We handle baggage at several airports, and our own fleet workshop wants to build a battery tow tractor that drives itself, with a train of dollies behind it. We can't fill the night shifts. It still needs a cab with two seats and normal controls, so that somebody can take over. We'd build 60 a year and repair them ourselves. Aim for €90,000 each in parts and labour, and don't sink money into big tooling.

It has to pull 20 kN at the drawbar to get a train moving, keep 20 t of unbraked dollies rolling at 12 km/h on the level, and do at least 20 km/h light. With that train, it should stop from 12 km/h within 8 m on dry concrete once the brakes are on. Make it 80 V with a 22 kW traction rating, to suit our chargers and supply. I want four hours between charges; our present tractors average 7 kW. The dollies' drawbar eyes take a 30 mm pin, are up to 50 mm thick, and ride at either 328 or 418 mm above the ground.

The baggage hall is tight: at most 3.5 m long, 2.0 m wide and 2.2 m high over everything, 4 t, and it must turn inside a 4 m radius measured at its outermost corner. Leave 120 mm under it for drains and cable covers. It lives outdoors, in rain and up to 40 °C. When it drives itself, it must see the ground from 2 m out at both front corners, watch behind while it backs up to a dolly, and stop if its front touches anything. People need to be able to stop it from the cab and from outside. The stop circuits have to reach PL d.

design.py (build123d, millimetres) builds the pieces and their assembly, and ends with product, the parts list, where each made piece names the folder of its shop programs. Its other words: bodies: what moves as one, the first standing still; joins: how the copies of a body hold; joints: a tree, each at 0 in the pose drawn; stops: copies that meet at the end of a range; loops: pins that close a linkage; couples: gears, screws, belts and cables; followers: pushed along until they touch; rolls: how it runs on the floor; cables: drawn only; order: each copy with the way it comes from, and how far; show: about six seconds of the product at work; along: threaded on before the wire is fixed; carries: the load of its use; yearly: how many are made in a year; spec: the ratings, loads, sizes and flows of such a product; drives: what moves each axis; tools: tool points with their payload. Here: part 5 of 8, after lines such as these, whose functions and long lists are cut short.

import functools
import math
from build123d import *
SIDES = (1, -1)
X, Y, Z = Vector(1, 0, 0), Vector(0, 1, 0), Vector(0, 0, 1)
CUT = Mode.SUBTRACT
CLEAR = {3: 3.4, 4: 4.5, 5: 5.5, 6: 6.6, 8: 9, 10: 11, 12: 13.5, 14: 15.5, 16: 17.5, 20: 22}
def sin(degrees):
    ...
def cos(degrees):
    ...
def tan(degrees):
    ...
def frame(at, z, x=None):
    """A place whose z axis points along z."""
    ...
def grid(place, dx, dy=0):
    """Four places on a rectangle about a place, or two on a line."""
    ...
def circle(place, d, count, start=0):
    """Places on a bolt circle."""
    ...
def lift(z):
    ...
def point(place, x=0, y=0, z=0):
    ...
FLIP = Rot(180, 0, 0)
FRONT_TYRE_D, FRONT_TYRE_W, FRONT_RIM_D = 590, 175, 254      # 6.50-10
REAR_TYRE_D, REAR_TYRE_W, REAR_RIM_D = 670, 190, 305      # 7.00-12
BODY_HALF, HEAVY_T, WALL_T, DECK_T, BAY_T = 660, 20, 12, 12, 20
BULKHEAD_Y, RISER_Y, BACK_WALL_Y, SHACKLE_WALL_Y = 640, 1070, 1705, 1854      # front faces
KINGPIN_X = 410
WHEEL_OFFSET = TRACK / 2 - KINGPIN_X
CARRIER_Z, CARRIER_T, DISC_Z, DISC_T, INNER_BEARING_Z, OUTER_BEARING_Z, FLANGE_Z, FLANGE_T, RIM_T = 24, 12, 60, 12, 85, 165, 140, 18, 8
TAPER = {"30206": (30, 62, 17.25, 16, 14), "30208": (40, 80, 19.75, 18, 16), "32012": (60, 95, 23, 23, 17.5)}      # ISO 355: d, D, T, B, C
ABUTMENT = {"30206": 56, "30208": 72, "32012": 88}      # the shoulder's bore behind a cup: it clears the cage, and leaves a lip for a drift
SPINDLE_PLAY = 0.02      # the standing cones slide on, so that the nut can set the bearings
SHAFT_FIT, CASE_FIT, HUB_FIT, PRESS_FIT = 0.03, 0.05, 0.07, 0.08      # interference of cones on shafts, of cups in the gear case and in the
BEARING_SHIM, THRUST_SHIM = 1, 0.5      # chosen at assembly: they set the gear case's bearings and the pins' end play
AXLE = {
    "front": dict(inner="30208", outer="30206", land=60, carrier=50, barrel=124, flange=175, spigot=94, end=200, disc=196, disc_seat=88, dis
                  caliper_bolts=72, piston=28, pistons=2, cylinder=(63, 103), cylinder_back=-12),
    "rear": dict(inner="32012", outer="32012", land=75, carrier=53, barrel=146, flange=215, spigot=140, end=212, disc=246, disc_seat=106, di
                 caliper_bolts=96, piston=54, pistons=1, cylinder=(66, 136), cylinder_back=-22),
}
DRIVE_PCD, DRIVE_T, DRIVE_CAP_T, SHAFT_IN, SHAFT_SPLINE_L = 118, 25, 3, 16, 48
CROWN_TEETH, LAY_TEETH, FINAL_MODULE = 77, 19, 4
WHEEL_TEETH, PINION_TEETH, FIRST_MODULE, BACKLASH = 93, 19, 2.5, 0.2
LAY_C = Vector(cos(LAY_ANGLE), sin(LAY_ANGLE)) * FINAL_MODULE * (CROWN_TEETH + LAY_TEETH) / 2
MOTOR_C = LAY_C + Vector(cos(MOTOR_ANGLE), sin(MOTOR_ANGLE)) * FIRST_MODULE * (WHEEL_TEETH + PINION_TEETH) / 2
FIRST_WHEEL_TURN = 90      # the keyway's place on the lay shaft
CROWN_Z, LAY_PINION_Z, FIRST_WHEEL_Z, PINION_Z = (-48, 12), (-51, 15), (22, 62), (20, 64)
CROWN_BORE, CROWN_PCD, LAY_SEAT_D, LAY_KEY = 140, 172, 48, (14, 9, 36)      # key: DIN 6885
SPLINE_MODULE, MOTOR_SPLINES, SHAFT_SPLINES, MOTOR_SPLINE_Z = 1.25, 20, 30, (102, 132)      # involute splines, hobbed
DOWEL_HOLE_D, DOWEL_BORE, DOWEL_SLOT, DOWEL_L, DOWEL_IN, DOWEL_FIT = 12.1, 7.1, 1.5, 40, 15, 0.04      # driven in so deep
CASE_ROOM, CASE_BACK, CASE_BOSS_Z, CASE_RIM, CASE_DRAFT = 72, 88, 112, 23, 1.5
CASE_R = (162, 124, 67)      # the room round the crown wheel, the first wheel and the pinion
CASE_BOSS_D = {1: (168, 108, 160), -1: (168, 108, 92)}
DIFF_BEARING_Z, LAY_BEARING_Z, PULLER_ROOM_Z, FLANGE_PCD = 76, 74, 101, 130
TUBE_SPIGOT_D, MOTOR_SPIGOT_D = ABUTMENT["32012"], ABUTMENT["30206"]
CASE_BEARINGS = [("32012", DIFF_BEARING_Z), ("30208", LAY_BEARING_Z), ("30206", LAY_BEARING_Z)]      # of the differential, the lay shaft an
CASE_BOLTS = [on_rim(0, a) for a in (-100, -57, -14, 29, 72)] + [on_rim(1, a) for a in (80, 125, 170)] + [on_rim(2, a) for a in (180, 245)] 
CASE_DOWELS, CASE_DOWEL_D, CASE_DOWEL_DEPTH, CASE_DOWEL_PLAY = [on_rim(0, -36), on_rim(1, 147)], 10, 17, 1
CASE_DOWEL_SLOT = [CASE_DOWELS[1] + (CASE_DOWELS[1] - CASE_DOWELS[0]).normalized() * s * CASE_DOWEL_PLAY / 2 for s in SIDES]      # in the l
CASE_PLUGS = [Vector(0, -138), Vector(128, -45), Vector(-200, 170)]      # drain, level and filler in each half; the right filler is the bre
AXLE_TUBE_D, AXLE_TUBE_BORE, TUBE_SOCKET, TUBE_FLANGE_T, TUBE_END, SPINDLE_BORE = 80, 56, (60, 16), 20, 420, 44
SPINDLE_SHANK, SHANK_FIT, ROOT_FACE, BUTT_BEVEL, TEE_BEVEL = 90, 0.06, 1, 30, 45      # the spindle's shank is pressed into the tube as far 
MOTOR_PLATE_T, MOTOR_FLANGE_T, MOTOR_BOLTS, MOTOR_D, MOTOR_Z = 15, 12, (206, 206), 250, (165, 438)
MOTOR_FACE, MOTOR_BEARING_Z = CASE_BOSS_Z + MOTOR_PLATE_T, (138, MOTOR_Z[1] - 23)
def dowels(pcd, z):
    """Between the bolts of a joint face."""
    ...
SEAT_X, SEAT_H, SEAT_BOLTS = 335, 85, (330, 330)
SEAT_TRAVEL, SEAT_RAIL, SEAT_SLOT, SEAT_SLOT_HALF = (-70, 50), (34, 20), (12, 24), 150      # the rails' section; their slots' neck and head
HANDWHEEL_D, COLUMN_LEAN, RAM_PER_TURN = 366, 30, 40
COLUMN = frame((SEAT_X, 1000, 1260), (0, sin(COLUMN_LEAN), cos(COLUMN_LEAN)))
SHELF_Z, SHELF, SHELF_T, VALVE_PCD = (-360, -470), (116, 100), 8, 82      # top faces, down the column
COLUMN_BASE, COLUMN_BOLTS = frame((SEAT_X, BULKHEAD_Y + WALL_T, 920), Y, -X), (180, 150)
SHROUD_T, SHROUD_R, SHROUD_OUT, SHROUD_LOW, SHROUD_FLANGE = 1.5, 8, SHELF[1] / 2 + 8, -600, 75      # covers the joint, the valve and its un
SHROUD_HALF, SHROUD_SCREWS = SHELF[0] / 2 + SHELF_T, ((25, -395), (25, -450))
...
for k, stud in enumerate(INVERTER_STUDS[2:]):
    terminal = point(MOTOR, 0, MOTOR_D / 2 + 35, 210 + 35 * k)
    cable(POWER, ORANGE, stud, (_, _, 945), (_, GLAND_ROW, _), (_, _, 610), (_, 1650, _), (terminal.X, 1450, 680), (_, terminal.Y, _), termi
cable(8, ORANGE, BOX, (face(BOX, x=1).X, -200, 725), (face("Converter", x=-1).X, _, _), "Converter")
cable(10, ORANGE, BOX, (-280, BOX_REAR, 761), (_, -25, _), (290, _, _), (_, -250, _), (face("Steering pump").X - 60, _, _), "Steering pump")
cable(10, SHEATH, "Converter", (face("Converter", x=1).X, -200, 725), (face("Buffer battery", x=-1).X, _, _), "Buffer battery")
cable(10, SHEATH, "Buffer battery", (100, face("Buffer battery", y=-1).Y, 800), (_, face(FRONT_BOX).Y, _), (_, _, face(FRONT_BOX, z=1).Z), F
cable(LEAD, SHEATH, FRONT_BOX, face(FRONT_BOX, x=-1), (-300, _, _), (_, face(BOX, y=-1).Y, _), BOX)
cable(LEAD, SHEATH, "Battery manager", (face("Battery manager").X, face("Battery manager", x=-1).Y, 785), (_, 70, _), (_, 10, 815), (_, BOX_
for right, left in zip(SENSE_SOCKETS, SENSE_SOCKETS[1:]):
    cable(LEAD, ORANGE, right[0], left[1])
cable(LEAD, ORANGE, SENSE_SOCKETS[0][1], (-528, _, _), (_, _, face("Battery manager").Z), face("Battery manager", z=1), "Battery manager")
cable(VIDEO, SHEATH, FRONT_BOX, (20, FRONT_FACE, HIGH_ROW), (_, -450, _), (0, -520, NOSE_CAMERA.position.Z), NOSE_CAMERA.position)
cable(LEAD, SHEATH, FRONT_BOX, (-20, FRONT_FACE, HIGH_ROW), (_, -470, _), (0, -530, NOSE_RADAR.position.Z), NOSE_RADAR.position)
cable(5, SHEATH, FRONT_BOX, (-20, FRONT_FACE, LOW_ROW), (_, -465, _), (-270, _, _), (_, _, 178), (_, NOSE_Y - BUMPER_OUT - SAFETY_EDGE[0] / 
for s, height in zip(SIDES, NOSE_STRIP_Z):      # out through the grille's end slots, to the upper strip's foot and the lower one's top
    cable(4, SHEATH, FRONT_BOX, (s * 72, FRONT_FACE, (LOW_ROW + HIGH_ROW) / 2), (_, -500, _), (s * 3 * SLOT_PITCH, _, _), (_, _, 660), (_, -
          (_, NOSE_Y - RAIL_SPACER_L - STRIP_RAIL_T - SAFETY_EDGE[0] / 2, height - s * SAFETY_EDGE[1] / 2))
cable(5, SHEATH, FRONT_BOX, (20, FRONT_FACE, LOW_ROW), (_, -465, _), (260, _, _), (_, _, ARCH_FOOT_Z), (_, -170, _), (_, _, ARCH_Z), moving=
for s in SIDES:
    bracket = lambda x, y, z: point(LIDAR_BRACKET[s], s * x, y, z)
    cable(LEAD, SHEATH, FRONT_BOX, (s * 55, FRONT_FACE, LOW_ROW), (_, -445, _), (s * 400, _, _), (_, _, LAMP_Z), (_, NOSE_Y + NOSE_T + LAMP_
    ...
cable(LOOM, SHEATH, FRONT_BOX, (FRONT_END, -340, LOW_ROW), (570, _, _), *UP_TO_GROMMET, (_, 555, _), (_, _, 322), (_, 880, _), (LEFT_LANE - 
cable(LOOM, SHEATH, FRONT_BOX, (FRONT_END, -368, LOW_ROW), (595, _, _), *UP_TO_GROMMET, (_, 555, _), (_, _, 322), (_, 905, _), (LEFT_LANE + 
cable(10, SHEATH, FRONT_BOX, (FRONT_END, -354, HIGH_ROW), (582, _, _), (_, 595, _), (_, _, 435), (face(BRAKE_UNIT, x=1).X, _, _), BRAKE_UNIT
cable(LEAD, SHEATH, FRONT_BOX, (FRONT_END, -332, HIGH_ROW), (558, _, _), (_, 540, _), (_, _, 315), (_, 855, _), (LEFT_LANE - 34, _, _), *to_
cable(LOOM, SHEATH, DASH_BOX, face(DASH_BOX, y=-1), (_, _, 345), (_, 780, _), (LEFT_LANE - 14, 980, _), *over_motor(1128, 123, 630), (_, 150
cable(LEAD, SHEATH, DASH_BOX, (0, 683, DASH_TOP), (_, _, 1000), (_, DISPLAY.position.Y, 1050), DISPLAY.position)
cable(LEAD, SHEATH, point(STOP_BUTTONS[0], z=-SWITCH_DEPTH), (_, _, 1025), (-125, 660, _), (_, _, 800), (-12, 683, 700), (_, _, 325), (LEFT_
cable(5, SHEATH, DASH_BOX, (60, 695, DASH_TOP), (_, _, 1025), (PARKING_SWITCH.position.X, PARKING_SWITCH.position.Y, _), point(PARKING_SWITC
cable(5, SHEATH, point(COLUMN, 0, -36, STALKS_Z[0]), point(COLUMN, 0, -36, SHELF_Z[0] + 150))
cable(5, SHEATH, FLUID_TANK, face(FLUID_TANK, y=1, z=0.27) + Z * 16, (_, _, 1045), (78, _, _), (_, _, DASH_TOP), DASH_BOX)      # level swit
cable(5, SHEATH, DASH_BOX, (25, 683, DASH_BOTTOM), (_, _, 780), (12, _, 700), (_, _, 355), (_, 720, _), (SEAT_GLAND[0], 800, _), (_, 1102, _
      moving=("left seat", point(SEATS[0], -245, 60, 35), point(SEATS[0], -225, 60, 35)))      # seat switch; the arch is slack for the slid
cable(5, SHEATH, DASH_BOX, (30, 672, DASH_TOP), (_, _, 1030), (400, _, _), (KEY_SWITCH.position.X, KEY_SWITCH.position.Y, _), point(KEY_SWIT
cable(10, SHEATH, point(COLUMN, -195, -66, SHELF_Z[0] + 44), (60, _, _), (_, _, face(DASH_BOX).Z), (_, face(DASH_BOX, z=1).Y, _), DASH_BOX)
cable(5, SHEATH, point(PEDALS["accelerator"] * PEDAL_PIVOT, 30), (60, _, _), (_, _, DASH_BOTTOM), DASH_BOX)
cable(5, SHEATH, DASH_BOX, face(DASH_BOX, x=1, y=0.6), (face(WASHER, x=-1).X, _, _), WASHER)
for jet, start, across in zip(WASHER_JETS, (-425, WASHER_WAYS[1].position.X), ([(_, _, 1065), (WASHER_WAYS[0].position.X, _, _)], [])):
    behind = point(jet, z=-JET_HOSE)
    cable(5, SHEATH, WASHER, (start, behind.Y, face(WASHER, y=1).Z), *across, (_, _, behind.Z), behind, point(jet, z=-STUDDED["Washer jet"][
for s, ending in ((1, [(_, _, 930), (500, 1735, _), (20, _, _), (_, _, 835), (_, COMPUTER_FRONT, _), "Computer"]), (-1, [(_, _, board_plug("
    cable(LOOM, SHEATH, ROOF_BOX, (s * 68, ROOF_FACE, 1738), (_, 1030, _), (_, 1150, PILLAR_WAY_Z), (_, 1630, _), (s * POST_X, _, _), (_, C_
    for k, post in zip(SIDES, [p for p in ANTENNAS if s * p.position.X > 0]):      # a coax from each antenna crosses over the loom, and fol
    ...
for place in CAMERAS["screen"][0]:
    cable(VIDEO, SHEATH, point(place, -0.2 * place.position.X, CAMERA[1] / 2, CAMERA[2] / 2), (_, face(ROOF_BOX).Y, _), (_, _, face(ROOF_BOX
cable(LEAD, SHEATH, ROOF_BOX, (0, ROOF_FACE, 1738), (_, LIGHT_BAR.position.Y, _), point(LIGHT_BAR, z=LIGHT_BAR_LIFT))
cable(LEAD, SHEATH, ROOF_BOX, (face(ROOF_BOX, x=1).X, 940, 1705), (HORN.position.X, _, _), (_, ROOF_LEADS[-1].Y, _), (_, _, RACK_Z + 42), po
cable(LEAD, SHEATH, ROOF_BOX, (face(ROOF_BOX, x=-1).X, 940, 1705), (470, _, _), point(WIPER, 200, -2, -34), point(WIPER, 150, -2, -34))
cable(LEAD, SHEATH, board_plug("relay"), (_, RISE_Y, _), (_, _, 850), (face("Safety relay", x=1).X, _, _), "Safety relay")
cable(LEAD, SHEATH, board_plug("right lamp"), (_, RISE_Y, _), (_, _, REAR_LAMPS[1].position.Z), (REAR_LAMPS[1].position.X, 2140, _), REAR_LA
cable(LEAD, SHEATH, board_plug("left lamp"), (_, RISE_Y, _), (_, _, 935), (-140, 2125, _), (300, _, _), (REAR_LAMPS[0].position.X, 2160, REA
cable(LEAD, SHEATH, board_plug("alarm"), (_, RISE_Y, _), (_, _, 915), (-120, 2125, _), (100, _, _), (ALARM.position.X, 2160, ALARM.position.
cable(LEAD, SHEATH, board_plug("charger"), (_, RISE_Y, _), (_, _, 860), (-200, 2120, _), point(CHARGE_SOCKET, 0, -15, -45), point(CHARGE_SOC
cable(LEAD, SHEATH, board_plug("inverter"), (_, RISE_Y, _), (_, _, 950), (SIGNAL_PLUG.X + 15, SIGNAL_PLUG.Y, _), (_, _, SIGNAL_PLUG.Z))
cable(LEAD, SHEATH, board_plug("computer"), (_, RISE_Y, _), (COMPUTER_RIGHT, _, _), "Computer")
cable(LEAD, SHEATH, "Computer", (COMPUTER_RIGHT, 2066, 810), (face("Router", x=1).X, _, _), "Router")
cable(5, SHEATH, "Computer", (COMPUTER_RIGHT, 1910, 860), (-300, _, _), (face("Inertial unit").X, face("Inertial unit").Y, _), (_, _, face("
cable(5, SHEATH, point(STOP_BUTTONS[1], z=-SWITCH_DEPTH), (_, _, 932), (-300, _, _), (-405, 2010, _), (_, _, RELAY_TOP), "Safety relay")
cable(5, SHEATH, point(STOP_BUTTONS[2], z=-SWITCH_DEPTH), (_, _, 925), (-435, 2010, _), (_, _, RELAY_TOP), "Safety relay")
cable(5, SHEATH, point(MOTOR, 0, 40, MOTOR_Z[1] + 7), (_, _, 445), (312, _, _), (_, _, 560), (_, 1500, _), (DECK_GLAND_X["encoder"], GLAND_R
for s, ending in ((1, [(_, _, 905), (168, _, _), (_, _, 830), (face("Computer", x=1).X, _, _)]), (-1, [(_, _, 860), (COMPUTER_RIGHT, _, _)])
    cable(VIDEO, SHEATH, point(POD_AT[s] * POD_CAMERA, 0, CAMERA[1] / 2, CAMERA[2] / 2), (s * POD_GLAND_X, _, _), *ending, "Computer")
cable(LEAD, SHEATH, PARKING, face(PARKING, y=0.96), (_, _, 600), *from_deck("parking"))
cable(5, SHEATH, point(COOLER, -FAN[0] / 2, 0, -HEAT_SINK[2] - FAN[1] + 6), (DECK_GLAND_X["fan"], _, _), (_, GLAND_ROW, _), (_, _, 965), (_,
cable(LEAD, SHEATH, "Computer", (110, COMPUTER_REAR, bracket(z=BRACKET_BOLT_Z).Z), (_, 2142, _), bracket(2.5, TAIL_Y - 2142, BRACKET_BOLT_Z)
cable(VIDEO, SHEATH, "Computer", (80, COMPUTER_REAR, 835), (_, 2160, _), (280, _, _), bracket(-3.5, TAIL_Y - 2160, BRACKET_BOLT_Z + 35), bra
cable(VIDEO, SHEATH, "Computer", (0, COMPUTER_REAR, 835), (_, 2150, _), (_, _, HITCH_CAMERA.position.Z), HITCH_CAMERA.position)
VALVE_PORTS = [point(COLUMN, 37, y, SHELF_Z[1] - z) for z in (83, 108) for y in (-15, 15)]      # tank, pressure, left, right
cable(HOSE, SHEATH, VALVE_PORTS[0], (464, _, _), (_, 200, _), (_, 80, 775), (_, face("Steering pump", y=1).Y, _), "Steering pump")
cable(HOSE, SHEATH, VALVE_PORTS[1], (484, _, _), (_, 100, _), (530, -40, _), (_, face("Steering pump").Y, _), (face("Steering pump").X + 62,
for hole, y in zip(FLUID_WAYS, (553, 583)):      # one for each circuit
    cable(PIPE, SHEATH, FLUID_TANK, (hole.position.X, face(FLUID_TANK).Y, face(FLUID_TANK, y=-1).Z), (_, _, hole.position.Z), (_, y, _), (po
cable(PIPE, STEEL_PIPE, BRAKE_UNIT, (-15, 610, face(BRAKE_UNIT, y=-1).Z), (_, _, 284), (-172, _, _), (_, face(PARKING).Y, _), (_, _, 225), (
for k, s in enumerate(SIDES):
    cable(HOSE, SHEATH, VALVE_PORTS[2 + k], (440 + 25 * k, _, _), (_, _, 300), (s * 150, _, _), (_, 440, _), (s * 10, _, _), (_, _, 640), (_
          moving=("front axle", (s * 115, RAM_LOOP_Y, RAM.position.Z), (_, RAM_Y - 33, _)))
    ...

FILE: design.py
def make_hub_seal(end):
    land, outside = AXLE[end]["land"], TAPER[AXLE[end]["inner"]][1]
    with BuildPart() as part:
        revolve(profile((land + 2, 0), (outside, 0), (outside, 10), (outside - 4, 10), (outside - 4, 2), (land + 5, 2), (land + 4, 8), (land, 8), (land, 7)), Axis.Z)
    return part.part


def make_grease_cap():
    """A drawn cap, driven in; its wall springs."""
    d = TAPER["30206"][1] + 0.15
    with BuildPart() as part:
        revolve(profile((d - 3, -8), (d, -8), (d, 0), (d + 6, 0), (d + 6, 2), (d, 2), (d, 24, 6), (0, 24), (0, 22.5), (d - 3, 22.5, 5)), Axis.Z)
    return part.part


def make_castle_nut():
    with BuildPart() as part:
        hexagon(ACROSS_FLATS[24], (0, 19))
        peg(34, (19, 27))
        for turn in (0, 60, 120):
            block(CLEAR[5], 40, (19, 27), at=Rot(0, 0, turn), mode=CUT)
        threads("Castle nut")
    return part.part


def make_split_pin():
    """As fitted: one leg is bent outward in the nut's slot, past the spindle's end."""
    with BuildPart() as part:
        peg(4.6, (-26, 19), [ACROSS_Y])
        block(4, (-14.6, -12.3), (0, 12))
        eye = Pos(0, 21.6) * ACROSS_X
        peg(9, (-2.6, 2.6), [eye])
        peg(4, (-2.6, 2.6), [eye], CUT)
    return part.part


def make_axle_nut():
    with BuildPart() as part:
        revolve(profile((0, 0), (80, 0, 3), (80, 14, 1), (0, 14)), Axis.Z)
        for slot in circle(Pos(), 80, 4):
            block(6, 7, (0, 14), at=slot, mode=CUT)
        threads("Axle nut")
    return part.part


WHEEL = {"front": (FRONT_TYRE_D, FRONT_TYRE_W, FRONT_RIM_D), "rear": (REAR_TYRE_D, REAR_TYRE_W, REAR_RIM_D)}
RIM_HALF = 63.5      # 5.00 inch rims


def make_rim(end):
    a, d, face, mid = AXLE[end], WHEEL[end][2], FLANGE_Z + FLANGE_T, WHEEL_OFFSET
    with BuildPart() as part:
        revolve(profile(
            (a["spigot"], face, 1), (d - 12, face), (d - 12, mid - RIM_HALF - 7, 4), (d + 40, mid - RIM_HALF - 7, 2), (d + 40, mid - RIM_HALF), (d, mid - RIM_HALF),
            (d, mid + RIM_HALF), (d + 40, mid + RIM_HALF), (d + 40, mid + RIM_HALF + 7, 2), (d - 12, mid + RIM_HALF + 7, 4), (d - 12, face + RIM_T), (a["spigot"], face + RIM_T)), Axis.Z)
        pierce(CLEAR[a["wheel_thread"]], circle(lift(face + RIM_T), a["wheel_pcd"], a["wheel_bolts"]), RIM_T)
    return part.part


def make_tyre(end):
    """A ribbed pneumatic tyre."""
    d, width, rim = WHEEL[end]
    tread, bead, waist = d / 2, rim / 2, (d + rim) / 4
    grooves = [(tread - depth, z + step) for z in (-48, -16, 16, 48) for depth, step in ((0, -4), (8, -3), (8, 3), (0, 4))]
    outside = [(bead, RIM_HALF), (bead + 21, RIM_HALF), (waist, width / 2 + 2, 110), (tread, width / 2 - 10, 20)]
    inside = [(tread - 32, width / 2 - 28, 25), (waist, width / 2 - 18, 60), (bead + 21, RIM_HALF - 22), (bead, RIM_HALF - 22)]
    flip = lambda corners: [(c[0], -c[1], *c[2:]) for c in corners[::-1]]
    with BuildPart() as part:
        revolve(lift(WHEEL_OFFSET) * Plane.XZ.location * outline(*outside, *grooves[::-1], *flip(outside), *flip(inside), *inside), Axis.Z)
    return part.part


# ================================================================ rear axle and final drive
def case_centres(s):
    return [Vector(0, 0), Vector(LAY_C.X, s * LAY_C.Y), Vector(MOTOR_C.X, s * MOTOR_C.Y)]


def case_places(s, points, z=0):
    return [Pos(p.X, s * p.Y, z) for p in points]


def case_ring(s, more):
    return belt(*[(c.X, c.Y, r + more) for c, r in zip(case_centres(s), CASE_R)][::s])


def case_outside(s, stock=0):
    """A half of the gear case from outside, as cast; stock lies on the joint face and the bosses."""
    with BuildPart() as part:
        extrude(lift(-stock) * case_ring(s, CASE_RIM + stock * tan(CASE_DRAFT)), CASE_BACK + stock, taper=CASE_DRAFT)
        for c, d in zip(case_centres(s), CASE_BOSS_D[s]):
            top, r = CASE_BOSS_Z + stock, d / 2
            boss = Plane.XZ * outline((0, CASE_BACK - 1), (r + 3.5, CASE_BACK - 1), (r + 3.5, CASE_BACK), (r, CASE_BACK, 3), (r - (top - CASE_BACK) * tan(3), top), (0, top))
            add(Pos(c) * Solid.revolve(boss, 360, Axis.Z))
    return part.part


def case_room(s, stock=0):
    with BuildPart() as part:
        extrude(lift(-stock) * case_ring(s, stock * tan(CASE_DRAFT)), CASE_ROOM + stock, taper=CASE_DRAFT)
        fillet(part.faces().sort_by(Axis.Z)[-1].edges(), 5)
    return part.part


def make_gear_case(s):
    """The joint face is z = 0. The left half carries the motor, and has the case bolts' threads."""
    crown, lay, motor = [Pos(c) for c in case_centres(s)]
    with BuildPart() as part:
        add(case_outside(s))
        add(case_room(s), mode=CUT)
        for at, (number, z) in zip((crown, lay, motor), CASE_BEARINGS):
            peg(TAPER[number][1] - CASE_FIT, (0, z + TAPER[number][2] + BEARING_SHIM), [at], CUT)
            peg(ABUTMENT[number], (0, PULLER_ROOM_Z), [at], CUT)
        bore(TUBE_SPIGOT_D, (0, CASE_BOSS_Z), crown)
        tap(12, circle(lift(CASE_BOSS_Z), FLANGE_PCD, 8, 22.5), 23)
        peg(CASE_DOWEL_D, (0, CASE_DOWEL_DEPTH), case_places(s, CASE_DOWELS[:1] if s > 0 else CASE_DOWELS), CUT)
        peg(16, (CASE_ROOM, CASE_BACK), case_places(s, CASE_PLUGS), CUT)
        if s > 0:
            extrude(belt(*[(p.X, p.Y, CASE_DOWEL_D / 2) for p in CASE_DOWEL_SLOT]), CASE_DOWEL_DEPTH, dir=Z, mode=CUT)
            bore(MOTOR_SPIGOT_D, (0, CASE_BOSS_Z), motor)
            tap(10, circle(motor * lift(CASE_BOSS_Z), FLANGE_PCD, 6), 19)
            tap(10, [p * FLIP for p in case_places(s, CASE_BOLTS)], 27)
        else:
            peg(CLEAR[10], (0, CASE_BACK), case_places(s, CASE_BOLTS), CUT)
            peg(20, (CASE_BACK - 2, CASE_BACK), case_places(s, CASE_BOLTS), CUT)
    return part.part


def make_crown_wheel():
    with BuildPart() as part:
        extrude(lift(CROWN_Z[0]) * tooth_gaps(CROWN_TEETH, FINAL_MODULE), CROWN_Z[1] - CROWN_Z[0])
        bore(CROWN_BORE, CROWN_Z)
        peg(CLEAR[12], CROWN_Z, circle(Pos(), CROWN_PCD, 8), CUT)
        dowel_holes(DOWEL_HOLE_D, [p * FLIP for p in dowels(CROWN_PCD, CROWN_Z[0])], DOWEL_L - DOWEL_IN + 1)
    return part.part


LAY_SHAFT_HALF, LAY_KEY_DEPTH = LAY_BEARING_Z + TAPER["30208"][3], 5.5
LAY_KEY_AT = Rot(0, 0, FIRST_WHEEL_TURN) * Pos(LAY_SEAT_D / 2 - LAY_KEY_DEPTH, 0, sum(FIRST_WHEEL_Z) / 2) * frame((0, 0, 0), X, Z)


def lay_shaft_steps():
    journal = TAPER["30208"][0] + SHAFT_FIT
    return [(0, -LAY_SHAFT_HALF), (journal, -LAY_SHAFT_HALF, 1), (journal, -LAY_BEARING_Z), (54, -LAY_BEARING_Z), (54, FIRST_WHEEL_Z[0]), (LAY_SEAT_D + PRESS_FIT, FIRST_WHEEL_Z[0]),
            (LAY_SEAT_D + PRESS_FIT, FIRST_WHEEL_Z[1] - 0.5, 1), (journal, FIRST_WHEEL_Z[1] - 0.5), (journal, LAY_SHAFT_HALF, 1), (0, LAY_SHAFT_HALF)]


def make_lay_shaft():
    with BuildPart() as part:
        revolve(profile(*lay_shaft_steps()), Axis.Z)
        extrude(lift(LAY_PINION_Z[0]) * tooth_gaps(LAY_TEETH, FINAL_MODULE), LAY_PINION_Z[1] - LAY_PINION_Z[0])
        block(LAY_KEY[2], LAY_KEY[0], (0, LAY_KEY[1]), LAY_KEY[0] / 2, at=LAY_KEY_AT, mode=CUT)
    return part.part


def make_lay_key():
    with BuildPart() as part:
        block(LAY_KEY[2], LAY_KEY[0], (0, LAY_KEY[1]), LAY_KEY[0] / 2)
    return part.part


def make_first_wheel():
    with BuildPart() as part:
        extrude(lift(FIRST_WHEEL_Z[0]) * tooth_gaps(WHEEL_TEETH, FIRST_MODULE), FIRST_WHEEL_Z[1] - FIRST_WHEEL_Z[0])
        bore(LAY_SEAT_D, FIRST_WHEEL_Z)
        block((0, LAY_SEAT_D / 2 + 3.8), LAY_KEY[0], FIRST_WHEEL_Z, mode=CUT)
    return part.part


def make_lay_spacer():
    with BuildPart() as part:
        revolve(profile((40.1, FIRST_WHEEL_Z[1], 0.5), (58, FIRST_WHEEL_Z[1], 0.5), (58, LAY_BEARING_Z, 2), (40.1, LAY_BEARING_Z, 0.5)), Axis.Z)
    return part.part


PINION_HALF = LAY_BEARING_Z + TAPER["30206"][3]


def make_motor_pinion():
    """Runs between two bearings of its own; the motor drives its splined end, and bears no tooth force."""
    journal, stub, neck = TAPER["30206"][0] + SHAFT_FIT, spline_d(MOTOR_SPLINES), 21.5
    with BuildPart() as part:
        revolve(profile((0, -PINION_HALF), (journal, -PINION_HALF, 1), (journal, -LAY_BEARING_Z), (38, -LAY_BEARING_Z), (38, LAY_BEARING_Z), (journal, LAY_BEARING_Z), (journal, PINION_HALF, 1),
                        (neck, PINION_HALF), (neck, MOTOR_SPLINE_Z[0]), (stub, MOTOR_SPLINE_Z[0]), (stub, MOTOR_SPLINE_Z[1], 1), (0, MOTOR_SPLINE_Z[1])), Axis.Z)
        splines(MOTOR_SPLINES, MOTOR_SPLINE_Z)
        extrude(lift(PINION_Z[0]) * tooth_gaps(PINION_TEETH, FIRST_MODULE), PINION_Z[1] - PINION_Z[0])
    return part.part


def make_motor_plate():
    """Brings the motor's four bolts outside its body, where a straight driver reaches them."""
    with BuildPart() as part:
        with BuildSketch():
            RectangleRounded(MOTOR_D, MOTOR_D, 22)
            holes(MOTOR_SPIGOT_D + 2, [(0, 0)])
            holes(CLEAR[10], [p.position for p in circle(Pos(), FLANGE_PCD, 6)])
            holes(12, [p.position for p in grid(Pos(), *MOTOR_BOLTS)])
        extrude(amount=MOTOR_PLATE_T)
    return part.part


def make_differential_case():
    """With its cross pin and planet bevels."""
    seat, end = TAPER["32012"][0] + SHAFT_FIT, DIFF_BEARING_Z + 22
    with BuildPart() as part:
        revolve(profile(
            (52.1, -end), (seat, -end, 1), (seat, -DIFF_BEARING_Z), (74, -DIFF_BEARING_Z), (74, -64), (200, -64), (200, CROWN_Z[0]), (CROWN_BORE - 0.04, CROWN_Z[0]), (CROWN_BORE - 0.04, 66, 14),
            (74, 66), (74, DIFF_BEARING_Z), (seat, DIFF_BEARING_Z), (seat, end, 1), (52.1, end), (52.1, 44.1), (112, 44.1), (112, -44.1), (52.1, -44.1)), Axis.Z)
        peg(24, (-60, 60), [ACROSS_X])
        for turn in (0, 180):
            add(Rot(0, 0, turn) * ACROSS_X * Solid.revolve(profile((0, 32), (42, 32), (64, 48), (24, 54), (0, 54)), 360, Axis.Z) & Solid.make_cylinder(57, 80, Plane.XY.offset(-40)))
        pierce(DOWEL_HOLE_D, dowels(CROWN_PCD, CROWN_Z[0]), DOWEL_IN)
        threads("Differential case")
    return part.part


def make_side_gear():
    with BuildPart() as part:
        revolve(profile((0, 12.1), (44, 12.1), (62, 22), (94, 33), (86, 44), (52, 44), (52, DIFF_BEARING_Z + 20), (0, DIFF_BEARING_Z + 20)), Axis.Z)
        spline_socket(SHAFT_SPLINES, (SHAFT_IN - 0.5, SHAFT_IN + SHAFT_SPLINE_L - 8))
        peg(spline_d(SHAFT_SPLINES) + 1, (SHAFT_IN + SHAFT_SPLINE_L - 8, DIFF_BEARING_Z + 20), mode=CUT)
    return part.part


SHAFT_OUT = KINGPIN_X + AXLE["rear"]["end"] + DRIVE_T - 0.5
NECK_D, NECK_L, NECK_R = 34, 12, 10
SHAFT_SPLINE_Z = [(SHAFT_IN, SHAFT_IN + SHAFT_SPLINE_L), (SHAFT_OUT - SHAFT_SPLINE_L, SHAFT_OUT)]
NECK_Z = [SHAFT_SPLINE_Z[0][1] + NECK_L / 2, SHAFT_SPLINE_Z[1][0] - NECK_L / 2]


def make_half_shaft():
    """Behind each spline, a rounded neck lets the hob run out."""
    with BuildPart() as part:
        with BuildSketch(Plane.XZ):
            r = spline_d(SHAFT_SPLINES) / 2
            add(outline((0, SHAFT_IN), (r, SHAFT_IN), (r, SHAFT_OUT), (0, SHAFT_OUT)))
            with Locations(*[(NECK_D / 2 + NECK_R, z) for z in NECK_Z]):
                SlotCenterToCenter(NECK_L, 2 * NECK_R, rotation=90, mode=CUT)
        revolve(axis=Axis.Z)
        for z in SHAFT_SPLINE_Z:
            splines(SHAFT_SPLINES, z)
    return part.part


def make_drive_flange():
    pilot = TAPER["32012"][1] - 0.2
    with BuildPart() as part:
        revolve(profile((0, -5), (pilot, -5, 1), (pilot, 0), (138, 0, 0.5), (138, DRIVE_T, 1), (0, DRIVE_T)), Axis.Z)
        spline_socket(SHAFT_SPLINES, (-5, DRIVE_T))
        peg(DOWEL_HOLE_D, (0, DRIVE_T), dowels(DRIVE_PCD, 0), CUT)
        peg(CLEAR[10], (0, DRIVE_T), circle(Pos(), DRIVE_PCD, 8), CUT)
    return part.part


def make_drive_cap():
    with BuildPart() as part:
        with BuildSketch():
            Circle(68)
            holes(CLEAR[10], [p.position for p in circle(Pos(), DRIVE_PCD, 8)])
        extrude(amount=DRIVE_CAP_T)
    return part.part


def make_axle_flange():
    face = CASE_BOSS_Z + TUBE_FLANGE_T
    with BuildPart() as part:
        revolve(profile((46, CASE_BOSS_Z - 8, 1), (TUBE_SPIGOT_D - 0.05, CASE_BOSS_Z - 8, 1), (TUBE_SPIGOT_D - 0.05, CASE_BOSS_Z), (164, CASE_BOSS_Z, 0.5), (164, face, 1), (TUBE_SOCKET[0] - 0.05, face), (TUBE_SOCKET[0] - 0.05, face + 15, 1), (46, face + 15, 1)), Axis.Z)
        peg(CLEAR[12], (CASE_BOSS_Z, face), circle(Pos(), FLANGE_PCD, 8, 22.5), CUT)
    return part.part


def make_axle_tube():
    """Both ends are bored, and bevelled through the wall for a full-penetration weld; the flange's pilot and the spindle's shank back the roots."""
    start, (socket, depth) = CASE_BOSS_Z + TUBE_FLANGE_T, TUBE_SOCKET
    root, shank = socket + 1 + 2 * ROOT_FACE, TUBE_END - SPINDLE_SHANK - 1
    wall = (AXLE_TUBE_D - root) / 2
    with BuildPart() as part:
        revolve(profile((socket, start, 0.5), (root, start), (AXLE_TUBE_D, start + wall * tan(TEE_BEVEL)), (AXLE_TUBE_D, TUBE_END - wall * tan(BUTT_BEVEL)), (root, TUBE_END), (socket, TUBE_END, 0.5),
                        (socket, shank), (AXLE_TUBE_BORE, shank), (AXLE_TUBE_BORE, start + depth), (socket, start + depth)), Axis.Z)
    return part.part


def make_rear_spindle():
    """Hollow, for the half shaft; it ends in an M60 x 2 thread. Its pressed shank and the V weld each carry the wheel: the weld alone has 47 MPa standing and 70 at full pull."""
    butt, land, seat = TUBE_END - KINGPIN_X, AXLE["rear"]["land"], TAPER["32012"][0] - SPINDLE_PLAY
    shank, root, collar = TUBE_SOCKET[0] + SHANK_FIT, TUBE_SOCKET[0] + 1 + 2 * ROOT_FACE, AXLE_TUBE_D + 4
    with BuildPart() as part:
        revolve(profile(
            (SPINDLE_BORE, butt - SPINDLE_SHANK), (shank - 2, butt - SPINDLE_SHANK), (shank, butt - SPINDLE_SHANK + 3), (shank, butt), (root, butt), (collar, butt + (collar - root) / 2 * tan(BUTT_BEVEL)),
            (collar, CARRIER_Z, 0.5), (land, CARRIER_Z), (land, INNER_BEARING_Z, 1), (seat, INNER_BEARING_Z), (seat, 185), (57, 185), (57, 190), (60, 190), (60, 206, 1.5), (SPINDLE_BORE, 206)), Axis.Z)
    return part.part


def make_motor_housing():
    face, (front, rear), (near, far) = MOTOR_FACE, MOTOR_Z, MOTOR_BEARING_Z
    flange = (face, face + MOTOR_FLANGE_T)
    with BuildPart() as part:
        block(MOTOR_D, MOTOR_D, flange, 22)
        peg(190, flange, mode=CUT)
        revolve(profile(
            (35.2, 100), (MOTOR_SPIGOT_D - 0.05, 100, 1), (MOTOR_SPIGOT_D - 0.05, face), (104, face), (104, face + 8), (156, face + 8), (156, face), (200, face), (200, front), (MOTOR_D, front, 6), (MOTOR_D, rear, 6), (35.2, rear),
            (35.2, far + 17), (72, far + 17), (72, far), (214, far), (214, front + 14), (44, front + 14), (44, near + 17), (72, near + 17), (72, near), (35.2, near)), Axis.Z)
        for k in range(3, 16):
            block((MOTOR_D / 2 - 10, MOTOR_D), 26, (front + 20, rear - 20), at=Rot(0, 0, 67.5 + k * 22.5), mode=CUT)      # between the cooling ribs
        block(90, (MOTOR_D / 2 - 12, MOTOR_D / 2 + 35), (190, 300), 8)      # terminal box
        peg(CLEAR[12], flange, grid(Pos(), *MOTOR_BOLTS), CUT)
    return part.part


def make_motor_stator():
    front, rear = MOTOR_Z[0] + 18, MOTOR_Z[1] - 27
    with BuildPart() as part:
        revolve(profile((140, front, 6), (200, front, 6), (200, front + 28), (214, front + 28), (214, rear - 28), (200, rear - 28), (200, rear, 6), (140, rear, 6), (140, rear - 28), (131, rear - 28), (131, front + 28), (140, front + 28)), Axis.Z)
    return part.part


def make_motor_rotor():
    front, rear, (near, far) = MOTOR_Z[0] + 46, MOTOR_Z[1] - 55, MOTOR_BEARING_Z
    mouth = MOTOR_SPLINE_Z[0] + 2
    with BuildPart() as part:
        revolve(profile((0, mouth), (35, mouth), (35, near + 17.05), (42, near + 17.05), (42, front), (130, front), (130, rear),
                        (42, rear), (42, far - 0.05), (35, far - 0.05), (35, MOTOR_Z[1] - 1), (0, MOTOR_Z[1] - 1)), Axis.Z)
        spline_socket(MOTOR_SPLINES, (mouth, MOTOR_SPLINE_Z[1] + 2))
    return part.part


def make_motor_bearing():
    """6207."""
    with BuildPart() as part:
        revolve(profile((35.04, 0), (72, 0), (72, 17), (35.04, 17)), Axis.Z)
    return part.part


def make_motor_encoder():
    with BuildPart() as part:
        revolve(profile((0, 0), (80, 0), (80, 13, 3), (0, 13)), Axis.Z)
    return part.part


def make_plug(name, height):
    """Its taper thread seals, so the head stands clear of the cast face."""
    with BuildPart() as part:
        peg(16, (0, 2))
        hexagon(17, (2, height))
        threads(name)
    return part.part


# ================================================================ driving position
def make_seat():
    """A low pan on two runners, cushion, backrest and a lap belt's reel and buckle: 985 from the unloaded cushion to the roof."""
    with BuildPart() as part:
        block(440, (-235, 170), (SEAT_RAIL[1] + 1, SEAT_H), 70)
        fillet(part.faces().sort_by(Axis.Z)[-1].edges(), 35)
        with BuildPart() as back:
            extrude(Pos(0, 194, 50) * Rot(80, 0, 0) * symmetric((205, 0, 50), (212, 365, 400), (180, 535, 130)), 95)
            fillet(back.edges().filter_by(lambda e: abs(e.tangent_at(0.5).dot(Vector(0, -sin(80), cos(80)))) < 0.5), 32)
        runner = (-SEAT_SLOT_HALF - SEAT_TRAVEL[0], SEAT_SLOT_HALF - SEAT_TRAVEL[1])
        for s, rail in zip(SIDES, grid(Pos(), SEAT_BOLTS[0])):
            block((s * 185, s * 225), (30, 90), (8, 46), 6)
            block(SEAT_SLOT[0] - 0.2, runner, (5, SEAT_RAIL[1] + 2), at=rail)
            block(SEAT_SLOT[1] - 0.2, runner, (4.05, 11.9), at=rail)
    return part.part


def make_seat_rail():
    """Two slotted rails and their cross ties; the runners stop at the slots' ends, and latch between them."""
    width, height = SEAT_RAIL
    with BuildPart() as part:
        block(SEAT_BOLTS[0] + width, SEAT_BOLTS[1] + width, (0, height), 8)
        block(SEAT_BOLTS[0] - width, SEAT_BOLTS[1] - width, (0, height), 8, mode=CUT)
        for rail in grid(Pos(), SEAT_BOLTS[0]):
            block(SEAT_SLOT[0], 2 * SEAT_SLOT_HALF, (4, height), at=rail, mode=CUT)
            block(SEAT_SLOT[1], 2 * SEAT_SLOT_HALF, (4, 12), at=rail, mode=CUT)
        threads("Seat rail")
    return part.part


def shaft_end(d, z, mode=Mode.ADD):
    """A shaft end with a flat, or the bore for it."""
    extrude(lift(min(z)) * (disc(d) & Pos(-1.5, 0) * symmetric((d / 2, -d), (d / 2, d))), abs(z[1] - z[0]), mode=mode)


def make_handwheel():
    r = HANDWHEEL_D / 2 - 14
    with BuildPart() as part:
        Torus(r, 14)
        revolve(profile((0, -52), (56, -52), (84, -20), (84, -6, 4), (50, -6), (44, -20), (0, -20)), Axis.Z)
        for turn in (90, 200, 340):
            extrude(Rot(0, 0, turn) * Plane.XZ.offset(-9).location * outline((30, -36), (r, -7), (r, 7), (30, -20)), 18)
        shaft_end(18.05, (-52, -20), CUT)
    return part.part


def make_column_actuator():
    """Column tube, worm housing with torque sensor, brushless motor and its controller."""
    foot = SHELF_Z[0]
    with BuildPart() as part:
        revolve(profile((20.1, foot), (108, foot), (108, foot + 62, 8), (66, foot + 62), (66, foot + 120), (45, foot + 130), (45, -56), (20.1, -56), (20.1, foot + 50.1), (90, foot + 50.1), (90, foot + 27.9), (20.1, foot + 27.9)), Axis.Z)
        worm = Pos(0, -66, foot + 44) * ACROSS_X
        peg(40, (-55, 45), [worm])
        peg(78, (-195, -55), [worm])
        block(110, (-72, -30), (foot + 66, foot + 150), 8)      # ahead of the column, away from the knees
        threads("Column actuator")
    return part.part


def make_column_shaft():
    foot = SHELF_Z[0]
    with BuildPart() as part:
        peg(20, (foot - 12, -52))
        peg(88, (foot + 28, foot + 50))      # worm wheel
        shaft_end(18, (-52, -21))
        shaft_end(18, (foot - 36, foot - 12))
        threads("Column shaft")
    return part.part


def make_column_joint():
    """A short universal joint with a pinch clamp at each end."""
    top, low = SHELF_Z[0] - 18, SHELF_Z[1] + 10
    mid = (top + low) / 2
    with BuildPart() as part:
        peg(34, (low, top))
        block(50, 16, (mid - 16, mid + 12), mode=CUT)
        peg(12, (-19, 19), [lift(mid) * ACROSS_X, lift(mid) * ACROSS_Y])
        shaft_end(18, (top - 18, top), CUT)
        shaft_end(18, (low, low + 18), CUT)
    return part.part


def make_steering_valve():
    face = SHELF_Z[1] - SHELF_T
    with BuildPart() as part:
        block(86, 86, (face - 62, face), 10)
        peg(80, (face - 112, face - 62))
        pierce(20.1, [lift(face)], 20)
        peg(32.1, (face - 70, face - 20), mode=CUT)
        threads("Steering valve")
    return part.part


def make_valve_spool():
    face = SHELF_Z[1] - SHELF_T
    with BuildPart() as part:
        peg(32, (face - 69.9, face - 20.1))
        peg(20, (face - 20.1, SHELF_Z[1] + 10))
        shaft_end(18, (SHELF_Z[1] + 10, SHELF_Z[1] + 28))
    return part.part


def make_column_shelf():
    with BuildPart() as part:
        with BuildSketch():
            Rectangle(*SHELF)
            holes(46, [(0, 0)])
            holes(CLEAR[8], [p.position for p in circle(Pos(), VALVE_PCD, 4, 45)])
        extrude(amount=-SHELF_T)
    return part.part


def make_column_cheek():
    wall = COLUMN_BASE.position.Y + SHELF_T
    corner = lambda y, z: tuple(point(COLUMN, 0, y, z))[1:]
    with BuildPart() as part:
        with BuildSketch(Plane.YZ):
            add(outline((wall, 1010), corner(-SHELF[1] / 2 - 8, SHELF_Z[0]), (*corner(SHELF[1] / 2, SHELF_Z[0]), 3), (*corner(SHELF[1] / 2, SHELF_Z[1] - SHELF_T - 4), 3), (wall, GUARD_Z[1] + 4)))
            holes(6, [corner(y, z) for y, z in SHROUD_SCREWS])
        extrude(amount=SHELF_T / 2, both=True)
    return part.part


def make_column_shroud():
    """In the column's coordinates. Its right side reaches the bulkhead; on the left, the hoses' guard closes it."""
    half, out, top, relief = SHROUD_HALF + SHROUD_T, SHROUD_OUT + SHROUD_T, SHELF_Z[0], SHROUD_R + SHROUD_T + 2
    to_wall = lambda z: (COLUMN_BASE.position.Y + SHELF_T + 2 - point(COLUMN, z=z).Y) / cos(COLUMN_LEAN)
    low = SHROUD_LOW + 5
    with BuildPart() as part:
        extrude(lift(low) * folded([(half, out - SHROUD_FLANGE), (half, out), (-half, out), (-half, out - SHROUD_FLANGE)], SHROUD_T, SHROUD_R), top - low, dir=Z)
        extrude(Plane.YZ.offset(-half) * outline((out - SHROUD_FLANGE, low), (out - SHROUD_FLANGE, -440), (to_wall(-470), -470, 6), (to_wall(low), low, 6)), SHROUD_T, dir=X)
        extrude(Plane.YZ.offset(relief - half) * folded([(to_wall(SHROUD_LOW), SHROUD_LOW - SHROUD_T), (out, SHROUD_LOW - SHROUD_T), (out, low)], SHROUD_T, 2), 2 * (half - relief), dir=X)
        block((SHROUD_HALF, half), (out - SHROUD_FLANGE, 28), (low, -540), mode=CUT)      # the hoses leave into their guard
        pierce(CLEAR[6], local(COLUMN, "shroud"), SHROUD_T)
    return part.part

def make_hose_guard():
    """Covers the steering hoses and the brake fluid's from the valve down to the floor; the left foot rests against it."""
    (right, left), (low, top), wall, relief = GUARD_X, GUARD_Z, BULKHEAD_Y + WALL_T, SHROUD_T + 4
    section = [(left + GUARD_FLANGE, wall + SHROUD_T), (left, wall + SHROUD_T), (left, GUARD_Y), (right, GUARD_Y), (right, wall + SHROUD_T), (right - GUARD_FLANGE, wall + SHROUD_T)]
    with BuildPart() as part:
        extrude(lift(low) * folded(section, SHROUD_T, 2), top - relief - low, dir=Z)
        extrude(Plane.YZ.offset(right + relief) * folded([(GUARD_Y, top - relief), (GUARD_Y, top), (wall + 2, top)], SHROUD_T, 2), left - right - 2 * relief, dir=X)
        block((right - GUARD_FLANGE, right + SHROUD_T), (wall, GUARD_Y - 14), (VALVE_PORTS[-1].Z - HOSE, top), mode=CUT)      # the hoses come in from the shroud
        block((FLUID_WAYS[1].position.X - PIPE, FLUID_WAYS[0].position.X + PIPE), (wall, face(FLUID_TANK).Y + PIPE), (top - SHROUD_T, top), mode=CUT)
        pierce(CLEAR[6], SCREWS["hose guard"][1], SHROUD_T)
    return part.part


def make_column_base():
    with BuildPart() as part:
        with BuildSketch():
            RectangleRounded(COLUMN_BOLTS[0] + 36, COLUMN_BOLTS[1] + 50, 12)
            holes(CLEAR[10], [p.position for p in grid(Pos(), *COLUMN_BOLTS)])
        extrude(amount=SHELF_T)
    return part.part


def make_pedal_bracket(master):
    """Flange, two cheeks, the pivot and a stop bar for each end of the stroke; the brake's carries the tandem master cylinder."""
    with BuildPart() as part:
        block(PEDAL_BOLTS[0] + 24, PEDAL_BOLTS[1] + 24, (0, UNIT_FOOT), 8)
        for s in SIDES:
            block((s * 6.2, s * 12), (-30, 52), (0, 92))
        peg(10, (-12, 12), [PEDAL_PIVOT * ACROSS_X])
        for angle, side in ((PEDAL_REST, 1), (PEDAL_REST - PEDAL_TRAVEL, -1)):
            peg(8, (-12, 12), [PEDAL_PIVOT * Rot(-angle, 0, 0) * Pos(0, -45, side * 14) * ACROSS_X])
        peg(46 if master else 30, (-150, 0) if master else (12, 30), [Pos(0, -15) if master else PEDAL_PIVOT * ACROSS_X])
        peg(CLEAR[8], (0, UNIT_FOOT), grid(Pos(), *PEDAL_BOLTS), CUT)
    return part.part


def make_pedal(width):
    arm = PEDAL_PIVOT * Rot(-PEDAL_REST, 0, 0)
    with BuildPart() as part:
        block(12, (-140, 0), 20, at=arm)
        peg(20, (-6, 6), [arm * ACROSS_X])
        block(width, (-160, -100), (10, 20), 10, at=arm)
        peg(10.1, (-6, 6), [arm * ACROSS_X], CUT)
    return part.part


def make_display():
    with BuildPart() as part:
        block(96, 40, (0, 50), 8)
        block(200, 130, (-14, 14), 8, at=Pos(0, 14, 105) * Rot(75, 0, 0))
        threads("Display")
    return part.part


def make_switch(name, grip):
    """Turned by a key or a knob that is so thick."""
    with BuildPart() as part:
        peg(30, (0, 14))
        block(22, grip, (14, 38))
        peg(20, (-SWITCH_DEPTH, 0))
        threads(name)
    return part.part


def make_switch_nut():
    with BuildPart() as part:
        hexagon(27, (0, 7))
        threads("Switch nut")
    return part.part


def make_column_switch():
    """Screwed fast on the column's tube: the direction lever on one side, the stalk for lamps, indicators, horn and wiper on the other."""
    with BuildPart() as part:
        block(90, 84, STALKS_Z, 20)
        peg(45, STALKS_Z, mode=CUT)
        for s in SIDES:
            stalk = frame((0, 0, sum(STALKS_Z) / 2), s * X)
            peg(12, (40, 130), [stalk])
            peg(24, (130, 190), [stalk])
        threads("Column switch")
    return part.part


def make_stop_button_base():
    with BuildPart() as part:
        revolve(profile((0, 0), (60, 0), (60, 3), (30, 3), (30, 18), (0, 18)), Axis.Z)
        peg(20, (-SWITCH_DEPTH, 0))
        threads("Stop button base")
    return part.part


def make_stop_button():
    with BuildPart() as part:
        revolve(Plane.XZ * outline((0, 18), (11, 18), (11, 26), (20, 26), (20, 38, 8), (0, 38)), Axis.Z)
    return part.part


def make_tail_fitting(name, width, height, depth):
    with BuildPart() as part:
        block(width, height, (0, depth), 16)
        fillet(part.faces().sort_by(Axis.Z)[-1].edges(), 8)
        threads(name)
    return part.part


# ================================================================ battery and electrics
def make_battery_tray():
    half, side = BATTERY_HALF
    with BuildPart() as part:
        extrude(Plane.YZ.offset(-half) * folded([(-side, BATTERY_H), (-side, 0), (side, 0), (side, BATTERY_H)], BATTERY_T, BATTERY_T), 2 * half)
    return part.part


def make_battery_end(s):
    """Seal-welded to the tray, and its foot; the right one carries the glands, the vent and the management unit, whose screws go in with thread sealant."""
    side, here = BATTERY_HALF[1], BATTERY_SIDE[s].inverse()
    with BuildPart() as part:
        extrude(Plane.XZ.offset(-side) * folded([(0, BATTERY_H), (0, 0), (BATTERY_FOOT, 0)], BATTERY_T, BATTERY_T), 2 * side)
        pierce(CLEAR[10], [p for p in local(BATTERY * BATTERY_SIDE[s], "battery") if p.position.X > 0], BATTERY_T)
        if s < 0:
            pierce(25, [here * p for p in BATTERY_GLANDS], BATTERY_T)
            pierce(16, [here * SENSE_GLAND, here * BATTERY_VENT], BATTERY_T)
            pierce(6, local(BATTERY * BATTERY_SIDE[s], "Battery manager"), UNIT_FOOT + BATTERY_T)
    return part.part


def battery_outline(out, r=0):
    """So far outside the box's walls."""
    return symmetric(*[(BATTERY_OUTER[0] + out, s * (BATTERY_OUTER[1] + out), r) for s in SIDES])


def make_battery_rim():
    """Seal-welded round the walls and proud of them: the lid is drawn down on it, which squeezes the seal by a quarter. The screws lie outside the seal."""
    with BuildPart() as part:
        with BuildSketch():
            add(battery_outline(BATTERY_RIM[0], 8))
            add(battery_outline(0), mode=CUT)
            holes(6, [p.position for p in LID_SCREWS])
        extrude(amount=-BATTERY_RIM[1])
    return part.part


def make_battery_seal():
    """An endless ring of closed-cell sponge on the walls' top edge, as sold."""
    with BuildPart() as part:
        with BuildSketch():
            add(battery_outline(0))
            add(battery_outline(-BATTERY_T), mode=CUT)
        extrude(amount=BATTERY_SEAL_T)
    return part.part


def make_lifting_eye():
    """Four take the hooks of a spreader, whose chains pass outside the lid."""
    hole, reach = LIFTING_EYE
    with BuildPart() as part:
        with BuildSketch(Plane.XZ):
            add(outline((0, -42), (reach + 24, -22, 24), (reach + 24, 24, 24), (0, 24)))
            holes(hole, [(reach, 0)])
        extrude(amount=LIFTING_EYE_T / 2, both=True)
    return part.part


def make_battery_vent():
    """Its membrane lets the box breathe, and its valve lets condensate out."""
    with BuildPart() as part:
        hexagon(19, (0, 5))
        revolve(profile((0, 5), (18, 5), (18, 12, 2), (0, 12)), Axis.Z)
        threads("Battery vent")
    return part.part


def make_battery_lid():
    with BuildPart() as part:
        with BuildSketch():
            add(battery_outline(BATTERY_RIM[0], 8))
            holes(CLEAR[6] + 0.4, [p.position for p in LID_SCREWS])
        extrude(amount=LID_T)
    return part.part


def make_module_rail():
    with BuildPart() as part:
        block(*MODULE_RAIL[:2], (0, MODULE_RAIL[2]))
        peg(8, (0, MODULE_RAIL[2]), [Pos(m.position.X, 0) for m in MODULES], CUT)
    return part.part


def make_battery_module():
    """Ten 230 Ah cells, five in series by two in parallel; the monitor on top reads and balances each pair, and reads the thermistors."""
    with BuildPart() as part:
        block(*MODULE[:2], (0, MODULE[2]), 4)
        block(60, 2 * MODULE_EAR_Y + 22, (0, 8))
        block(*MONITOR[:2], (MODULE[2], MODULE[2] + MONITOR[2]), 4)
        peg(LEAD + 4, (-MONITOR[0] / 2 - SOCKET_L, MONITOR[0] / 2 + SOCKET_L), [lift(SENSE_Z - MODULES[0].position.Z) * ACROSS_X])
        peg(26, (MODULE[2], MODULE[2] + TERMINAL_H), grid(Pos(), 0, 2 * TERMINAL_Y))
        peg(CLEAR[8], (0, 8), grid(Pos(), 0, 2 * MODULE_EAR_Y), CUT)
        threads("Battery module")
    return part.part


def make_busbar():
    with BuildPart() as part:
        with BuildSketch():
            SlotCenterToCenter(MODULE_PITCH, 40)
            holes(CLEAR[8], [(s * MODULE_PITCH / 2, 0) for s in SIDES])
        extrude(amount=BUSBAR_T)
    return part.part


def make_pack_fuse():
    """Takes a busbar's place in the middle of the pack."""
    with BuildPart() as part:
        add(make_busbar())
        block(70, 44, (-6, 16), 4)
    return part.part


def make_cable_lug():
    with BuildPart() as part:
        block((-12, 20), 22, (0, BUSBAR_T), 5)
        peg(16, (16, 36), [lift(8) * ACROSS_X])
        peg(CLEAR[8], (0, BUSBAR_T), mode=CUT)
    return part.part


def make_cable_gland():
    with BuildPart() as part:
        hexagon(29, (0, 6))
        revolve(profile((0, 6), (27, 6), (27, 26, 3), (0, 26)), Axis.Z)
        threads("Cable gland")
        peg(16.5, (-8, 26), mode=CUT)
    return part.part


def make_small_gland():
    with BuildPart() as part:
        hexagon(19, (0, 5))
        revolve(profile((0, 5), (18, 5), (18, 22, 3), (0, 22)), Axis.Z)
        threads("Small gland")
        peg(7, (-8, 22), mode=CUT)
    return part.part


def make_unit(name):
    """A bought unit on its bolted foot."""
    place, pitch, bolt, (length, width, height) = UNITS[name]
    top = UNIT_FOOT + height
    with BuildPart() as part:
        block(max(pitch[0] + 20, length * (not pitch[0])), max(pitch[1] + 20, min(width, 110)), (0, UNIT_FOOT), 8)
        if name == "Steering pump":      # motor, gear pump and tank in line
            along = lift(UNIT_FOOT + height / 2) * ACROSS_Y
            peg(height - 10, (-width / 2, -25), [along])
            block(length - 6, (-25, 25), (UNIT_FOOT, top - 3))
            peg(height - 2, (25, width / 2), [along])
            peg(36, (top - 5, top + 16), [Pos(0, width / 2 - 50)])
        elif name == "Parking brake cylinder":
            block(70, 70, (UNIT_FOOT, UNIT_FOOT + height / 2))
            peg(height - 4, (-length / 2 + 30, length / 2 - 30), [lift(UNIT_FOOT + height / 2) * ACROSS_X])
            peg(24, (-length / 2, length / 2), [lift(UNIT_FOOT + height / 2) * ACROSS_X])
        else:
            block(length, width, (UNIT_FOOT, top), 8)
        if name in ("Converter", "Computer"):      # cooling fins
            for k in range(-3, 4):
                block(length / 12, width, (top - 20, top), at=Pos(k * length / 8, 0), mode=CUT)
        if name == "Inverter":      # B+, B-, U, V, W and the signal plug
            peg(20, (-18, 0), [place.inverse() * Pos(p) for p in INVERTER_STUDS])
            block(60, 28, (top, top + 20), 4, at=Pos(0, 80))
        if name == "Contactor box":      # the disconnect's knob
            peg(56, (top, top + 26), [Pos(70, 0)])
        if name.endswith("tank"):      # its filler cap
            peg(38, (width / 2, width / 2 + 16), [Pos(-length / 4 * (length > 100), 0, top - 22) * ACROSS_Y])
        if name == "Brake pressure unit":      # its motor
            peg(84, (top, top + 70))
        for at, d in SOCKETS.get(name, []):
            peg(d + 6, (-4, SOCKET_L), [place.inverse() * at])
        peg(CLEAR[bolt], (0, UNIT_FOOT), grid(Pos(), *pitch), CUT)
    return part.part


def make_heat_sink():
    """22 fins; with the fan it sheds the inverter's 700 W at 42 K over the air."""
    length, width, height = HEAT_SINK
    with BuildPart() as part:
        block(length, width, (-height, 0))
        with Locations(lift(-height)), GridLocations(0, 7, 1, 21):
            Box(length, 5, height - WALL_T, align=(Align.CENTER, Align.CENTER, Align.MIN), mode=CUT)
    return part.part


def make_fan():
    """Blows up into the fins; the air leaves at both their ends."""
    size, depth = FAN
    with BuildPart() as part:
        block(size, size, (-depth, 0), 8)
        peg(size - 6, (-depth, 0), mode=CUT)
        peg(52, (-depth, -4))
        for turn in (0, 45, 90, 135):
            block(size - 4, 4, (-depth, 4 - depth), at=Rot(0, 0, turn))
        for blade in circle(lift(-depth / 2), 0, 7):
            block((20, size / 2 - 7), 30, 2, at=blade * Rot(35, 0, 0))
    return part.part


def make_controller_base():
    with BuildPart() as part:
        with BuildSketch():
            RectangleRounded(CONTROLLER_BOLTS[0] + 22, BOARD[1] + 20, 6)
            holes(CLEAR[6], [p.position for p in grid(Pos(), *CONTROLLER_BOLTS)])
            holes(4.2, [p.position for p in grid(Pos(), *BOARD_HOLES)])
        extrude(amount=CONTROLLER_T)
    return part.part


def make_controller_cover():
    brim, wall, width = CONTROLLER_BOLTS[0] / 2 + 11, BOARD[0] / 2 + 8, BOARD[1] + 20
    with BuildPart() as part:
        extrude(Plane.XZ.offset(-width / 2) * folded([(-brim, 0), (-wall, 0), (-wall, 42), (wall, 42), (wall, 0), (brim, 0)], COVER_T, 2), width)
        peg(CLEAR[6], (0, COVER_T), grid(Pos(), *CONTROLLER_BOLTS), CUT)
    return part.part


def make_controller_board():
    with BuildPart() as part:
        with BuildSketch():
            Rectangle(*BOARD[:2])
            holes(3.2, [p.position for p in grid(Pos(), *BOARD_HOLES)])
            holes(3, [p.position for name, x in FRONT_PLUGS.items() for p in grid(Pos(x, MINI_FIT[2] - BOARD[1] / 2), MINI_FIT[0] * (FRONT_COLUMNS[name] - 1))])
            holes(3, [(x, BOARD[1] / 2 - MICRO_FIT[2]) for x in REAR_PLUGS.values()])
        extrude(amount=BOARD[2])
    return part.part
